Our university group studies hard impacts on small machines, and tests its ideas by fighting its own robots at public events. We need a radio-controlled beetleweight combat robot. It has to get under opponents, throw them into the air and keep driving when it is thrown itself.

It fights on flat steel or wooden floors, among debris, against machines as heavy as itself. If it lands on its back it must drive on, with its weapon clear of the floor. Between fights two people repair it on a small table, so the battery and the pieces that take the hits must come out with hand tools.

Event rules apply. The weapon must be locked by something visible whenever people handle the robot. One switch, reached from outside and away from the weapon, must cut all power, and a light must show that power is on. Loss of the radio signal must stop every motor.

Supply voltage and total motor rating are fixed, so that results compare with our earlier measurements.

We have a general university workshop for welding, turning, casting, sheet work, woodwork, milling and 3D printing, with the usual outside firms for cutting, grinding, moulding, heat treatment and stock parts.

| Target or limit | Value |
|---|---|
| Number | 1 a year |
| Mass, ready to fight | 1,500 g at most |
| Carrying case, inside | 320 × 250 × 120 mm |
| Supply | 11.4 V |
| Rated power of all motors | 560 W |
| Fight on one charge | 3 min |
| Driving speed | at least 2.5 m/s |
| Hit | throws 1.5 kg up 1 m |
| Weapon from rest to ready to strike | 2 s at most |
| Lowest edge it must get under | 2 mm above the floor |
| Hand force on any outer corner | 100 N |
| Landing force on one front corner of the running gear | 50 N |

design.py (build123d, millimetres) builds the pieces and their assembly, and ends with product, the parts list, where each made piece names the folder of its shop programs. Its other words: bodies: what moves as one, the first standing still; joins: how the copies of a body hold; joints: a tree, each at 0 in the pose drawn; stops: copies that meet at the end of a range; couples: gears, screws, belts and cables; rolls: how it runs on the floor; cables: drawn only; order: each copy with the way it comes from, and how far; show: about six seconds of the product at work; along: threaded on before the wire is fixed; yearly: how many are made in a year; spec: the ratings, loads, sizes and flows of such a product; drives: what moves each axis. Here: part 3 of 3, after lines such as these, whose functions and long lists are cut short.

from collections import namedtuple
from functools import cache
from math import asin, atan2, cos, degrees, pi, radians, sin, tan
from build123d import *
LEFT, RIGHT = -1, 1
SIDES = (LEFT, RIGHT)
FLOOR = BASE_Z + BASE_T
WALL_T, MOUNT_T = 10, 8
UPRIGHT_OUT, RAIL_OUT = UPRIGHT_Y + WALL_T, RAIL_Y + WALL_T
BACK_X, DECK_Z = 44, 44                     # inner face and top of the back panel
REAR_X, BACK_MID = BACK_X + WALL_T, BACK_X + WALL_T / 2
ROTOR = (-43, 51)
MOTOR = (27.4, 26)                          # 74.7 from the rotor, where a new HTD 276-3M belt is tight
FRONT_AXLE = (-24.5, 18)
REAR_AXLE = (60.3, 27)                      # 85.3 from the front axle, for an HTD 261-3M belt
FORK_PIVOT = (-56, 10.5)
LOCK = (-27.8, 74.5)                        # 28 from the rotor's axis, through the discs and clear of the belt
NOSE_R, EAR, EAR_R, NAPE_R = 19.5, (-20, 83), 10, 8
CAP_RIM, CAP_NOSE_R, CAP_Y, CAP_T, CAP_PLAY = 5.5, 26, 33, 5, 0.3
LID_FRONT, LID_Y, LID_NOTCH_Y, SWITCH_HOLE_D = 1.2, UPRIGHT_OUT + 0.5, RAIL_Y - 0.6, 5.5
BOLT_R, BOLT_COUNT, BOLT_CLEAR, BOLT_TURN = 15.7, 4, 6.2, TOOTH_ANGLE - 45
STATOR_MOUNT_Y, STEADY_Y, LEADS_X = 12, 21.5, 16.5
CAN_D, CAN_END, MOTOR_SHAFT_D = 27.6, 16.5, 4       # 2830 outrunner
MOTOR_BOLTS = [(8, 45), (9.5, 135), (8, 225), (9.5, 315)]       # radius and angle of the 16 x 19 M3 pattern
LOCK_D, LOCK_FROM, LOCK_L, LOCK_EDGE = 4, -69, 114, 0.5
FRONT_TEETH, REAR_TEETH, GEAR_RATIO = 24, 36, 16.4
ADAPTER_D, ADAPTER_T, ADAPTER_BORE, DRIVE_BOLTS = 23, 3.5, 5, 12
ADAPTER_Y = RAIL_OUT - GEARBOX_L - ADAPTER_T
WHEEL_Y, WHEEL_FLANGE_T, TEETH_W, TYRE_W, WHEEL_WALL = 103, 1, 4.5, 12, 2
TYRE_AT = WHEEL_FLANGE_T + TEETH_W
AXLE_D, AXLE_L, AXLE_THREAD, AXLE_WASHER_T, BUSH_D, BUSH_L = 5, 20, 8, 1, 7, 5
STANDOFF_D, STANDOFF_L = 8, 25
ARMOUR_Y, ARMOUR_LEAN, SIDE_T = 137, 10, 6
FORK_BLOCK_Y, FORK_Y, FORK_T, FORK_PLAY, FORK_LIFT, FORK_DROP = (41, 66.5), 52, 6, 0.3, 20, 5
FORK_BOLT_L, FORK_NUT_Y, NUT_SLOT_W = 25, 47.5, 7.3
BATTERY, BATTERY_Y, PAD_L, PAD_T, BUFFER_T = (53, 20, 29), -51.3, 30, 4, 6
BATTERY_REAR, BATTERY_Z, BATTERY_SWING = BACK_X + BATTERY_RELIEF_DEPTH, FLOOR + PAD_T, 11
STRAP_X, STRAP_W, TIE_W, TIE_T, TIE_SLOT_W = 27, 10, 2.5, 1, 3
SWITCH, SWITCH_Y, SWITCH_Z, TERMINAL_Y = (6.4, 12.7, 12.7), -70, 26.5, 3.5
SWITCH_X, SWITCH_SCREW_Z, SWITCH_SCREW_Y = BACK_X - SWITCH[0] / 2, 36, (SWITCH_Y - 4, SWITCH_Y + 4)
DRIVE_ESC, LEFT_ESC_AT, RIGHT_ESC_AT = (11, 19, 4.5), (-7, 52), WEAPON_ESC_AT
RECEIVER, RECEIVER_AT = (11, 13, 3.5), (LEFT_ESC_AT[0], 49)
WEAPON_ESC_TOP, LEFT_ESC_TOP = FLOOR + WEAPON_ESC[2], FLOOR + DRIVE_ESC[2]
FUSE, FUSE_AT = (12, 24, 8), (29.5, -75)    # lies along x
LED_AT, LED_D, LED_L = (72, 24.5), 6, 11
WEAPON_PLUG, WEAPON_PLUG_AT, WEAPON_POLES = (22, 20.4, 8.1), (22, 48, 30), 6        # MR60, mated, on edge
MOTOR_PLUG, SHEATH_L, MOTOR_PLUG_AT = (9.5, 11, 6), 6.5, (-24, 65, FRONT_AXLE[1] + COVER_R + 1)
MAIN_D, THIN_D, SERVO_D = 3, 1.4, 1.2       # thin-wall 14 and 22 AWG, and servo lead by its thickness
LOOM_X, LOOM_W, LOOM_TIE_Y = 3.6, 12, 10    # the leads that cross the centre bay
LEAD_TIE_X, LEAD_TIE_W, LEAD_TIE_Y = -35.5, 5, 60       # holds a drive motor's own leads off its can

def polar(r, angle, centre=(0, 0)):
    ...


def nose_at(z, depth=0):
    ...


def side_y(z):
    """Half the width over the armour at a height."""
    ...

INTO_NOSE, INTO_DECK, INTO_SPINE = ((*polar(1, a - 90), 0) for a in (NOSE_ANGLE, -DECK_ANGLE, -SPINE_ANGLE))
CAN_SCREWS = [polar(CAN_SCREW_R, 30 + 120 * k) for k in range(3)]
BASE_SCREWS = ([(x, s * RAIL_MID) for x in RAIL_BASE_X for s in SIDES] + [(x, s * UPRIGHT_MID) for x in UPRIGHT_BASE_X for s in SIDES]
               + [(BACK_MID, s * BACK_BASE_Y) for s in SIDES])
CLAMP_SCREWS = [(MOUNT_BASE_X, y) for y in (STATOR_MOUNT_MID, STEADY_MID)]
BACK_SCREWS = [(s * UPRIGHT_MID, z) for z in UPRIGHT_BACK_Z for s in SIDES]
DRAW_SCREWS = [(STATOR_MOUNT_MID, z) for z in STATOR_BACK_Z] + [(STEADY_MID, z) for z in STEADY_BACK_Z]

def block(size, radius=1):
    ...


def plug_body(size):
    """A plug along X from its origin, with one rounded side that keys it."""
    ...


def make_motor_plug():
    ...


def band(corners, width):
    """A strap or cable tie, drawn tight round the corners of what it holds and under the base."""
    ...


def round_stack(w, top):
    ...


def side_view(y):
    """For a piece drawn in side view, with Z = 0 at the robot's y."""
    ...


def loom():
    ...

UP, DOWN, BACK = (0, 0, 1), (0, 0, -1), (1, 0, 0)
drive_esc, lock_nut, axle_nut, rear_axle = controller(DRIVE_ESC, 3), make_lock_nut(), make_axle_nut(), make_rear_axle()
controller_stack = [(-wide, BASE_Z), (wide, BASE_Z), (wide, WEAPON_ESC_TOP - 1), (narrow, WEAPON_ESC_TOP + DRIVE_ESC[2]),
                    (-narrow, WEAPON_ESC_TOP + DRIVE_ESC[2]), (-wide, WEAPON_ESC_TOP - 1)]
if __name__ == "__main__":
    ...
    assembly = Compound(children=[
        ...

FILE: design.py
        *[Location((*at, z)) * drive_esc for at, z in ((LEFT_ESC_AT, FLOOR), (RIGHT_ESC_AT, WEAPON_ESC_TOP))],  # Drive controller
        Location((*RECEIVER_AT, LEFT_ESC_TOP)) * block(RECEIVER, 0.5),  # Receiver-1
        side_view(RECEIVER_AT[1]) * Pos(RECEIVER_AT[0], 0) * band(round_stack(RECEIVER[0], LEFT_ESC_TOP + RECEIVER[2]), TIE_W),  # Receiver tie-1
        Plane.YZ.offset(FUSE_AT[0]).location * Pos(FUSE_AT[1], 0) * band(round_stack(FUSE[0], FLOOR + FUSE[2]), TIE_W),  # Fuse tie-1
        side_view(RIGHT_ESC_AT[1]) * Pos(RIGHT_ESC_AT[0], 0) * band(controller_stack, TIE_W),  # Controller tie-1
        *[side_view(s * LOOM_TIE_Y) * Pos(LOOM_X, 0) * band(round_stack(LOOM_W, FLOOR + MAIN_D), TIE_W) for s in SIDES],  # Loom tie
        *[side_view(s * LEAD_TIE_Y) * Pos(LEAD_TIE_X, 0) * band(round_stack(LEAD_TIE_W, FLOOR + THIN_D), TIE_W) for s in SIDES],  # Lead tie
        Plane(WEAPON_PLUG_AT, x_dir=(0, 1, 0), z_dir=BACK).location * Pos(0, 0, -WEAPON_PLUG[2] / 2) * plug_body(WEAPON_PLUG),  # Weapon plug-1
        *[Location((MOTOR_PLUG_AT[0], s * MOTOR_PLUG_AT[1], MOTOR_PLUG_AT[2])) * make_motor_plug() for s in SIDES],  # Motor plug
        *[Location((MOTOR_PLUG_AT[0] - SHEATH_L, s * MOTOR_PLUG_AT[1], MOTOR_PLUG_AT[2])) * plug_body((SHEATH_L, *MOTOR_PLUG[1:])) for s in SIDES],  # Plug sheath
    ])


# ================================================================ product
def copies(name, *numbers):
    return [f"{name}-{n}" for n in numbers]


def every(name, count):
    return copies(name, *range(1, count + 1))


def of_side(name, n, count=1):
    """The copies of a piece on the left (n = 1) or the right (n = 2)."""
    return copies(name, *range((n - 1) * count + 1, n * count + 1))


def put(pieces, way=None, travel=None):
    return {"put": pieces} | ({"from": list(way), "travel": travel} if way else {})


def made(material, finish, *names):
    return {name: {"folder": name.lower().replace(" ", "_"), "material": material, "finish": finish} for name in names}


def bought(what, *names, **more):
    return {name: {"bought": what, **more} for name in names}


def thread(male, d, pitch, start, end):
    return {"male": male, "d": d, "pitch": pitch, "from": list(start), "to": list(end)}


def hinge(name, at, y, axis=(0, -1, 0), **more):
    return {"name": name, "type": "hinge", "on": "frame", "moves": name, "at": [at[0], y, at[1]], "axis": list(axis), **more}


HANDS = ((1, LEFT, "left"), (2, RIGHT, "right"))
NOSE_OUT, SPINE_OUT, DECK_OUT = ((-round(x, 4), 0, -round(z, 4)) for x, z, _ in (INTO_NOSE, INTO_SPINE, INTO_DECK))
WEAPON_MOTOR = "brushless outrunner motor 2830, 1900 rpm/V, 11.4 V 400 W"
DRIVE_MOTOR = "brushless outrunner motor 1806, 2300 rpm/V, 11.4 V 80 W"
GEARBOX = "planetary gearbox 22 mm, 16.4:1, 4 mm shaft"
POWER_SWITCH = "screw power switch 60 A, 120 A peak"
BRIGHT = {"finish": "zinc steel"}
PLUG_3 = "MR30 three-pole plug pair 30 A"
STATOR_INSERTS, STEADY_INSERTS = copies("Mount insert", 1, 2, 5), copies("Mount insert", 3, 4, 6)

pieces = {
    **made("HDPE", "black plastic", "Base", "Back panel", "Upright left", "Upright right", "Rail left", "Rail right", "Stator mount", "Bearing mount"),
    **made("PC", "#14161c plastic", "Top plate left", "Top plate right"),
    **made("PA12", "#2b2c2f plastic", "Armour left", "Armour right", "Ear cap left", "Ear cap right", "Centre cover", "Motor cover left", "Motor cover right",
           "Weapon hub", "Motor pulley", "Front core", "Rear core", "Battery shoe"),
    **made("rubber", "#4a6f9e rubber", "Front tyre", "Rear tyre"),
    **made("wear steel 450 HB", "steel", "Disc", "Fork"),
    **made("tool steel O1", "steel", "Dead shaft"),
    **made("stainless steel 304", "stainless steel", "Locking pin"),
    **made("aluminium 6061-T6", "aluminium", "Nut block", "Gearmotor flange", "Motor adapter", "Hex hub", "Inner spacer", "Outer spacer"),
    **made("aluminium 7075-T6", "aluminium", "Hub spacer"),
    **made("brass C360", "brass", "Brass spacer"),
    **bought("WOOD 4x12", "Base screw", "Top plate screw"), **bought("WOOD 4x14", "Cap screw", "Centre cover screw"),
    **bought("WOOD 4x16", "Armour screw"), **bought("WOOD 4x20", "Back screw", "Rail screw"),
    **bought("WOOD 3x12", "Flange screw"), **bought("WOOD 3x10", "Motor cover screw", "Shoe screw"), **bought("WOOD 3x20", "Pinch screw"),
    **bought("TAPPING 2.2x13", "Switch mounting screw"), **bought("INSERT M3x6", "Mount insert"), **bought("ISO2338 3x10", "Disc dowel"),
    **bought("ISO10642 M3x16", "Draw screw", **BRIGHT), **bought("ISO10642 M3x8", "Clamp screw", **BRIGHT), **bought("ORING 3.6x2.4", "Pin grip"),
    **bought("ISO7380 M6x16", "Disc bolt", **BRIGHT), **bought("ISO7380 M6x12", "Shaft bolt", **BRIGHT), **bought("ISO7380 M5x8", "Wheel bolt", **BRIGHT),
    **bought("ISO7380 M4x25", "Fork bolt", **BRIGHT), **bought("ISO7380 M4x16", "Standoff screw", **BRIGHT),
    **bought("ISO7380 M3x12", "Weapon motor screw"), **bought("ISO7380 M2.5x5", "Pulley screw"), **bought("ISO10642 M2x6", "Drive motor screw"),
    **bought("ISO10642 M4x16", "Block screw", **BRIGHT), **bought("ISO10642 M2x22", "Gearbox screw", **BRIGHT),
    **bought("ISO4026 M4x4", "Grub screw"), **bought("ISO10511 M4", "Fork nut"),
    **bought("ISO7089 M5", "Wheel washer", "Axle washer"), **bought("ISO7089 M3", "Weapon motor washer"),
    **bought("large washer M6 to ISO 7093", "Shaft washer", material="steel", finish="zinc steel"),
    **bought("ball bearing 6900-2RS C3, 10 x 22 x 6", "Rotor bearing outer", "Rotor bearing inner", material="steel", finish="steel"),
    **bought("BEARING 624", "Motor bearing outer", "Motor bearing inner"),
    **bought("flanged plain bush 5 x 7 x 6", "Bush", material="acetal (POM)", finish="grey plastic"),
    **bought("shoulder screw 5 x 20, M4", "Rear axle", material="steel", finish="blackened steel", threads=[thread(True, 4, 0.7, (0, 0, -AXLE_L), (0, 0, -AXLE_L - AXLE_THREAD))]),

    **bought("sleeve nut M4, barrel 5 x 10, hexagon socket", "Axle nut", material="steel", finish="zinc steel",
             threads=[thread(False, 4, 0.7, (0, 0, -WALL_T), (0, 0, AXLE_THREAD - WALL_T))]),
    **bought("large washer M4 to ISO 7093, 300 HV", "Thrust washer", material="steel", finish="zinc steel"),
    **bought("round standoff M4 x 25, 8 across, black anodised", "Standoff", material="aluminium", finish="#26272a paint",
             threads=[thread(False, 4, 0.7, (0, 0, 0), (0, 0, STANDOFF_L))]),
    **bought("timing belt HTD 276-3M-6", "Weapon belt", material="rubber", finish="black rubber", grams=4),
    **bought("timing belt HTD 261-3M-4", "Drive belt", material="rubber", finish="black rubber", grams=2.5),
    **bought(WEAPON_MOTOR, "Weapon stator", finish="copper", grams=27,
             threads=[thread(False, 3, 0.5, (*polar(r, a), -STATOR_MOUNT_Y), (*polar(r, a), 4 - STATOR_MOUNT_Y)) for r, a in MOTOR_BOLTS]),
    **bought(WEAPON_MOTOR, "Weapon can", finish="blackened steel", grams=25, threads=[thread(False, 2.5, 0.45, (*at, CAN_END), (*at, CAN_END - 2.8)) for at in CAN_SCREWS]),
    **bought(DRIVE_MOTOR, "Drive stator", finish="copper", grams=10,
             threads=[thread(False, 2, 0.4, (way * DRIVE_BOLTS / 2, 0, 0), (way * DRIVE_BOLTS / 2, 0, -2.5)) for way in (1, -1)]),
    **bought(DRIVE_MOTOR, "Drive can", finish="blackened steel", grams=8),
    **bought(GEARBOX, "Gearbox case", material="steel", finish="steel", grams=22), **bought(GEARBOX, "Gearbox output", material="steel", finish="steel", grams=11),
    **bought(GEARBOX, "Pinion", material="steel", finish="steel", grams=0.4),
    **bought("lithium polymer battery 3S HV 11.4 V 850 mAh 80C, 160C peak", "Battery", finish="#9aa0a8 plastic", grams=64),
    **bought("foam pad 30 x 20 x 4", "Battery pad", material="foam", finish="dark grey foam", grams=0.3),
    **bought("self-adhesive foam pad 28 x 16 x 6", "Battery buffer", material="foam", finish="dark grey foam", grams=0.3),
    **bought("hook-and-loop strap 10 x 130", "Battery strap", material="fabric", finish="black fabric", grams=1, flexible=True),
    **bought("cable tie 2.5 x 100", "Receiver tie", "Fuse tie", "Controller tie", "Loom tie", "Lead tie", material="PA6", finish="black plastic", grams=0.2, flexible=True),
    **bought("XT60 two-pole plug pair 60 A, 120 A peak", "Battery plug", finish="#f2c200 plastic", grams=7),
    **bought("MR60 three-pole plug pair 60 A", "Weapon plug", finish="#f2c200 plastic", grams=8),
    **bought(PLUG_3, "Motor plug", finish="#f2c200 plastic", grams=2), **bought(PLUG_3, "Plug sheath", finish="grey plastic", grams=0.3),
    **bought(POWER_SWITCH, "Switch body", finish="white plastic", grams=1.6, threads=[thread(False, 3, 0.5, (0, 0, SWITCH[2]), (0, 0, 3))]),
    **bought(POWER_SWITCH, "Switch screw", material="steel", finish="steel", grams=0.6, threads=[thread(True, 3, 0.5, (0, 0, 0), (0, 0, -8))]),
    **bought("slow strip fuse MIDI 60 A, tabs cut short, sleeved", "Fuse", finish="orange plastic", grams=3),
    **bought("panel indicator LED 6 mm 12 V 0.1 W with built-in resistor", "Power light", finish="red plastic", grams=1,
             threads=[thread(True, LED_D, 0.5, (0, 0, 0), (0, 0, -LED_L))]),
    **bought("panel nut M6 x 0.5, 8 across flats", "Light nut", material="brass C360", finish="nickel", threads=[thread(False, LED_D, 0.5, (0, 0, 0), (0, 0, 2))]),
    **bought("brushless motor controller 80 A 3S with 5 V regulator and adjustable brake", "Weapon controller", finish="#1c3f8f plastic", grams=12),
    **bought("reversing brushless motor controller 20 A 3S", "Drive controller", finish="#1d6b3a plastic", grams=4),
    **bought("radio receiver 2.4 GHz 5 V, four channels, with failsafe", "Receiver", finish="#1d6b3a plastic", grams=1.5),
}

bodies = {
    "frame": ["Base-1"],
    "weapon": every("Disc", 2) + ["Weapon hub-1"] + every("Hub spacer", BOLT_COUNT) + every("Disc bolt", 2 * BOLT_COUNT) + every("Disc dowel", 4) + every("Rotor bearing outer", 2),
    "weapon motor": ["Weapon can-1", "Motor pulley-1", "Motor bearing inner-1"] + every("Pulley screw", 3),
    "locking pin": ["Locking pin-1"],
    "power switch": ["Switch screw-1"],
}
joints = [
    hinge("weapon", ROTOR, 0, (0, 1, 0), after={"locking pin": LOCK_L}),
    hinge("weapon motor", MOTOR, 0, (0, 1, 0)),
    {"name": "locking pin", "type": "slide", "on": "frame", "moves": "locking pin", "at": [LOCK[0], 0, LOCK[1]], "axis": [0, -1, 0], "range": [0, LOCK_L], "loose": True,
     "holds_by": ["Pin grip-1", "Locking pin-1"]},
    {"name": "power switch", "type": "screw", "on": "frame", "moves": "power switch", "at": [SWITCH_X, SWITCH_Y, SWITCH_Z], "axis": [0, 0, 1], "pitch": 0.5, "range": [0, 720]},
]
couples = [{"follows": "weapon motor", "drive": "weapon", "between": ["Motor pulley-1", "Weapon hub-1"], "belt": "Weapon belt-1"}]
# Weapon: at 12.2 V the motor runs 23,200 rpm and gives 0.15 N m. The belt's pitch circles, 46.2 and 34.4, make 1.34 : 1: 17,300 rpm, 87 m/s at the tooth.
#   The draw screws set the belt to about 50 N a span: 25 N go to its own whirling, and the rest passes the 18 N of peak torque and slips on a hit.
#   Air goes in through the stator mount and out by 80 mm2 of vents in the pulley; at about 0.5 W/K the 20 W lost in a fight warm the motor by 40 K.
# Wheels: at 11.4 V each motor runs 26,200 rpm and gives 0.03 N m; through 16.4 : 1 at 73% that is 1,600 rpm, 3 m/s at all four tyres.
#   The tyres of one side slip at about 0.13 N m, so a drive motor takes under 3 A even when the robot pushes.
drives = [{"joint": "weapon", "by": ["Weapon stator-1", "Weapon can-1"], "rated": 0.19, "peak": 0.38, "speed": 17300 * 6}]
# All machine screws but those with lock nuts go in with thread locker; the screws of the chassis cut their own threads in the plastic.
joins = [
    *[[spacer, "Weapon hub-1", "press"] for spacer in every("Hub spacer", BOLT_COUNT)],
    *[[dowel_name, "Weapon hub-1", "press"] for dowel_name in every("Disc dowel", 4)],
    *[[insert_name, "Stator mount-1", "press"] for insert_name in STATOR_INSERTS], *[[insert_name, "Bearing mount-1", "press"] for insert_name in STEADY_INSERTS],
    ["Motor bearing outer-1", "Bearing mount-1", "clamp"], ["Motor bearing inner-1", "Weapon can-1", "press"], ["Battery buffer-1", "Battery shoe-1", "glue"],
    *[[band_name, held, "tie"] for band_name, things in (
        ("Battery strap-1", ["Battery pad-1", "Battery-1"]), ("Receiver tie-1", ["Drive controller-1", "Receiver-1"]), ("Fuse tie-1", ["Fuse-1"]),
        ("Controller tie-1", ["Weapon controller-1", "Drive controller-2"])) for held in things],
]
stops = []
for n, s, hand in HANDS:
    bodies |= {
        f"{hand} front wheel": [f"{name}-{n}" for name in ("Gearbox output", "Hex hub", "Grub screw", "Front core", "Front tyre", "Wheel washer", "Wheel bolt")],
        f"{hand} rear wheel": [f"Rear core-{n}", f"Rear tyre-{n}"] + of_side("Bush", n, 2),
        f"{hand} drive motor": [f"Drive can-{n}", f"Pinion-{n}", f"Brass spacer-{n}"],
        f"{hand} fork": [f"Fork-{n}"]}
    joints += [hinge(f"{hand} front wheel", FRONT_AXLE, s * WHEEL_Y), hinge(f"{hand} rear wheel", REAR_AXLE, s * WHEEL_Y),
               hinge(f"{hand} drive motor", FRONT_AXLE, s * ADAPTER_Y),
               hinge(f"{hand} fork", FORK_PIVOT, s * (FORK_Y + FORK_T / 2), (0, 1, 0), range=[-FORK_DROP, FORK_LIFT], lifted=True, holds_by="load")]
    couples += [{"follows": f"{hand} rear wheel", "drive": f"{hand} front wheel", "between": [f"Rear core-{n}", f"Front core-{n}"], "belt": f"Drive belt-{n}"},
                {"follows": f"{hand} drive motor", "drive": f"{hand} front wheel", "ratio": GEAR_RATIO, "between": [f"Pinion-{n}", f"Gearbox output-{n}"], "unit": True}]
    drives += [{"joint": f"{hand} front wheel", "by": [f"Drive stator-{n}", f"Drive can-{n}"], "rated": 0.36, "peak": 0.6, "speed": 1600 * 6}]
    stops += [{"joint": f"{hand} fork", "at": end, "between": [f"Fork-{n}", f"Armour {hand}-1"]} for end in (-FORK_DROP, FORK_LIFT)]
    joins += [[f"Rotor bearing outer-{n}", f"Disc-{n}", "press"], [f"Pinion-{n}", f"Drive can-{n}", "press"],
              [f"Front tyre-{n}", f"Front core-{n}", "overmould"], [f"Rear tyre-{n}", f"Rear core-{n}", "overmould"],
              *[[bush_name, f"Rear core-{n}", "press"] for bush_name in of_side("Bush", n, 2)]]


def assembly_order():
    # A tyre is poured round its core before either is fitted.
    up, down, back, front, left, right = (0, 0, 1), (0, 0, -1), (1, 0, 0), (-1, 0, 0), (0, -1, 0), (0, 1, 0)
    steps = [
        put(["Base-1"]),
        {"group": "shoe", "steps": [put(["Battery shoe-1"]), put(["Battery buffer-1"], back, 30)]},
        put(["@shoe"], up, 20), put(every("Shoe screw", 2), down, 15), put(["Battery pad-1"], up, 20),
        {"group": "back", "steps": [put(["Back panel-1"]), put(["Switch body-1", "Switch screw-1"], front, 20), put(every("Switch mounting screw", 2), front, 20),
                                    put(["Power light-1"], back, 20), put(["Light nut-1"], front, 15)]},
        put(["@back"], up, 50)]
    # Rotor, spacers and uprights are threaded on the shaft at the bench, and go into the chassis as one.
    on_shaft = []
    for n, s, hand in HANDS:
        out, inward = (0, s, 0), (0, -s, 0)
        steps += [
            {"group": f"{hand} disc", "steps": [put([f"Disc-{n}"]), put([f"Rotor bearing outer-{n}", f"Rotor bearing inner-{n}"], left, 15)]},
            {"group": f"{hand} upright", "steps": [put([f"Upright {hand}-1"]), put([f"Nut block-{n}"], out, 15), put(of_side("Block screw", n, 2), inward, 20)]}]
        on_shaft += [put([f"Outer spacer-{n}"], out, 20), put([f"@{hand} upright"], out, 15), put([f"Shaft washer-{n}"], out, 15), put([f"Shaft bolt-{n}"], out, 20)]
    steps += [
        {"group": "rotor", "steps": [
            put(["Weapon hub-1"]), put(every("Hub spacer", BOLT_COUNT), left, 45), put(of_side("Disc dowel", 1, 2), left, 10), put(of_side("Disc dowel", 2, 2), right, 10),
            put(["@right disc"], right, 15), put(of_side("Disc bolt", 2, BOLT_COUNT), right, 20),
            put(["Inner spacer-1"], left, 45), put(["@left disc"], left, 15), put(of_side("Disc bolt", 1, BOLT_COUNT), left, 20),
            put(["Dead shaft-1"], left, 70), *on_shaft]},
        put(["@rotor"], up, 60)]
    for n, s, hand in HANDS:
        out, inward = (0, s, 0), (0, -s, 0)
        steps += [
            {"group": f"{hand} rail", "steps": [put([f"Rail {hand}-1"]), put([f"Standoff-{n}"], out, 15), put([f"Standoff screw-{2 * n - 1}"], inward, 20)]},
            put([f"@{hand} rail"], out, 30), put(of_side("Rail screw", n, 2), out, 25)]
    # The weapon motor drops in with both mounts, and lifts out again after six machine screws and its plug.
    steps += [
        put(every("Back screw", len(BACK_SCREWS)), back, 25), put(every("Base screw", len(BASE_SCREWS)), down, 20),
        *[{"group": name, "steps": [put([mount]), put(inserts[:2], back, 10), put(inserts[2:], down, 10)]}
          for name, mount, inserts in (("stator side", "Stator mount-1", STATOR_INSERTS), ("steady", "Bearing mount-1", STEADY_INSERTS))],
        {"group": "weapon motor", "steps": [
            put(["Weapon stator-1", "Weapon can-1"]), put(["Motor pulley-1"], left, 40), put(every("Pulley screw", 3), left, 20),
            put(["Motor bearing outer-1", "Motor bearing inner-1"], left, 15),
            put(["@stator side"], right, 15), put(every("Weapon motor washer", 4), right, 10), put(every("Weapon motor screw", 4), right, 20),
            put(["@steady"], left, 15), put(["Pinch screw-1"], up, 25)]},
        put(["@weapon motor"], up, 50), {"put": ["Weapon belt-1"], "in_place": "wound"},
        put(every("Draw screw", len(DRAW_SCREWS)), back, 20), put(every("Clamp screw", len(CLAMP_SCREWS)), down, 15)]
    for n, s, hand in HANDS:
        out, inward = (0, s, 0), (0, -s, 0)
        steps += [
            {"group": f"{hand} gearmotor", "steps": [
                put([f"Drive stator-{n}", f"Drive can-{n}"]), put([f"Motor adapter-{n}"], out, 15), put(of_side("Drive motor screw", n, 2), out, 15),
                put([f"Brass spacer-{n}"], out, 15), put([f"Gearbox case-{n}", f"Gearbox output-{n}", f"Pinion-{n}"], out, 15),
                put([f"Gearmotor flange-{n}"], out, 20), put(of_side("Gearbox screw", n, 4), out, 30), put([f"Hex hub-{n}"], out, 20), put([f"Grub screw-{n}"], up, 10)]},
            put([f"@{hand} gearmotor"], out, 45), put(of_side("Flange screw", n, 2), out, 20), put([f"Motor cover {hand}-1"], up, 50),
            put(copies("Motor cover screw", n, n + 2), down, 15),
            {"group": f"{hand} front wheel", "steps": [put([f"Front core-{n}"]), {"put": [f"Front tyre-{n}"], "in_place": "poured"}]},
            put([f"@{hand} front wheel"], out, 25), put([f"Wheel washer-{n}"], out, 10), put([f"Wheel bolt-{n}"], out, 15),
            {"group": f"{hand} rear wheel", "steps": [
                put([f"Rear core-{n}"]), {"put": [f"Rear tyre-{n}"], "in_place": "poured"}, put([f"Bush-{2 * n - 1}"], inward, 15), put([f"Bush-{2 * n}"], out, 15),
                put([f"Rear axle-{n}"], out, 45), put([f"Thrust washer-{n}"], inward, 25)]},
            put([f"@{hand} rear wheel"], out, 20), put([f"Axle washer-{n}"], inward, 15), put([f"Axle nut-{n}"], inward, 15),
            {"put": [f"Drive belt-{n}"], "in_place": "wound"}]
    steps += [
        *[{"put": [name], "path": [[0, 0, 10], [15, 0, 0], [0, 0, 40]]} for name in ("Drive controller-1", "Receiver-1")],
        {"put": ["Fuse-1"], "path": [[0, 0, 10], [-10, 0, 0], [0, 0, 40]]},
        *[put([name], up, 50) for name in ("Weapon controller-1", "Drive controller-2", "Weapon plug-1")],
        *[put([f"Motor plug-{n}", f"Plug sheath-{n}"], up, 30) for n in (1, 2)],
        {"put": ["Receiver tie-1", "Fuse tie-1", "Controller tie-1", *every("Loom tie", 2), *every("Lead tie", 2)], "in_place": "tied"},
        put(["Pin grip-1"], left, 15)]
    for n, s, hand in HANDS:
        out, inward = (0, s, 0), (0, -s, 0)
        steps += [
            {"group": f"{hand} armour", "steps": [
                put([f"Armour {hand}-1"]), put([f"Fork-{n}"], front, 30), put([f"Fork nut-{n}"], down, 20),
                {"put": [f"Fork bolt-{n}"], "path": [[0, s * (FORK_BOLT_L + 0.5), 0], [-30 * v for v in NOSE_OUT]]}]},
            {"put": [f"@{hand} armour"], "path": [[0, 3 * s, 0], [-170, 0, 0]]},
            put(of_side("Armour screw", n, 4), NOSE_OUT, 20), put([f"Standoff screw-{2 * n}"], out, 20),
            {"put": [f"Ear cap {hand}-1"], "path": [[0, 7.5 * s, 0], [0, 0, 70]]}, put(of_side("Cap screw", n, 2), out, 20)]
    # The pin goes in before the battery. Battery and top plates come last, so they come off with all else in place:
    # the pack is lowered beside its shoe and swung in against the foam; a plate is tucked under the ear cap and the armour's lip, and laid down.
    steps += [
        put(["Centre cover-1"], SPINE_OUT, 50), put(every("Centre cover screw", 2), SPINE_OUT, 20), put(["Locking pin-1"], left, LOCK_L + 5),
        put(["Battery-1"], up, 40) | {"turn": {"at": [BATTERY_REAR, BATTERY_Y - BATTERY[1] / 2, 0], "axis": [0, 0, 1], "angle": BATTERY_SWING}},
        {"put": ["Battery strap-1"], "in_place": "tied"}, put(["Battery plug-1"], up, 50)]
    for n, s, hand in HANDS:
        steps += [
            {"put": [f"Top plate {hand}-1"], "turn": {"at": [REAR_X, s * LID_Y, DECK_Z], "axis": [-s * v for v in NOSE_OUT], "angle": 7},
             "path": [[0, 6 * s, 0.3], [3, 0, 3.6], [0, 0, 10], [90, 0, 0]]},
            put([f"Top plate screw-{3 * n - 2}"], DECK_OUT, 15), put(copies("Top plate screw", 3 * n - 1, 3 * n), up, 15)]
    return steps


product = {
    "name": "Beetleweight combat robot",
    "yearly": 1,
    "pieces": pieces, "bodies": bodies, "joins": joins, "joints": joints, "couples": couples, "stops": stops, "drives": drives,
    "rolls": {"along": [-1, 0, 0], "wheels": [[f"{hand} {end} wheel", f"{end.title()} tyre-{n}"] for n, _, hand in HANDS for end in ("front", "rear")]},
    # Main rail: 11.4 V, 44 A rated and 84 A for the 0.8 s of a spin-up, in 14 AWG. From the 850 mAh pack (68 A, 136 A peak) through the XT60 plug and the
    #   screw switch (each 60 A, 120 A peak) and the slow 60 A fuse, which bears 84 A for over a minute, to the pads of the weapon controller.
    # The fuse lies beside the pack, so all that crosses the weapon's bay is fused.
    #   The screw switch is the stop: it cuts every drive. The power light and both drive controllers are soldered to the same pads.
    # 5 V rail: 1 A from the weapon controller's regulator, through its servo lead (orange) to the receiver, whose failsafe stops all motors.
    # Weapon motor: 30 A, 60 A peak, from the 80 A controller by three 14 AWG leads and an MR60 plug, which lies free under the right top plate;
    #   the leads go on through the window of the right upright and the notch of the stator mount.
    # Drive motors: 7 A, 12 A peak, each from a 20 A controller by three 22 AWG leads and an MR30 plug; commands by servo leads (white).
    #   The leads of the left one cross the centre bay with the main leads, under two ties. The weapon's controller brakes it at zero throttle; there are no other brakes, encoders or sensors.
    # The pack has no protection board: the fuse and the controllers' low-voltage cut-off guard it, and it is charged outside the robot.
    "cables": loom(),
    "order": assembly_order(),
    "show": [
        {"move": {"locking pin": LOCK_L}, "seconds": 0.8},
        {"move": {"weapon": 720}, "seconds": 1.2},
        {"move": {"roll": 150, "weapon": 2160}, "seconds": 1.5, "steady": True},
        {"move": {"left fork": FORK_LIFT, "right fork": FORK_LIFT, "weapon": 2880}, "seconds": 0.7, "steady": True},
        {"move": {"left fork": 0, "right fork": 0, "weapon": 3600}, "seconds": 0.6, "steady": True},
        {"move": {"roll": 0, "weapon": 4680}, "seconds": 1.2, "steady": True}],
    # The watts are the ratings of the three motors together. A three-minute fight takes about 7.4 Wh of the pack's 9.7: ten spin-ups of 280 J at 50%, 1.6 Wh;
    #   70 W to keep the rotor turning, 3.5 Wh; 2 A on average in each drive motor, 2.3 Wh. The pack is changed after every fight.
    "spec": {"grams": 1487, "volts": 11.4, "watts": 560,
             # a hand's full force on an ear, a wheel guard and a prong, and a landing on one front wheel; hits in a fight are far higher and do damage
             "loads": [{"on": "Ear cap left-1", "newtons": 100, "way": [0, 1, 0], "at": [EAR[0], -UPRIGHT_OUT - CAP_T, EAR[1] + EAR_R]},
                       {"on": "Armour left-1", "newtons": 100, "way": [0, 1, 0], "at": [FRONT_AXLE[0], -side_y(FRONT_AXLE[1]), FRONT_AXLE[1]]},
                       {"on": "Armour right-1", "newtons": 100, "way": [1, 0, 0], "at": [nose_at(FLOOR)[0], ARMOUR_Y - WALL_T, FLOOR]},
                       {"on": "Front core-1", "newtons": 50, "way": [0, 0, 1], "at": [FRONT_AXLE[0], -WHEEL_Y - TYRE_AT - TYRE_W / 2, FRONT_AXLE[1]]}]},
}
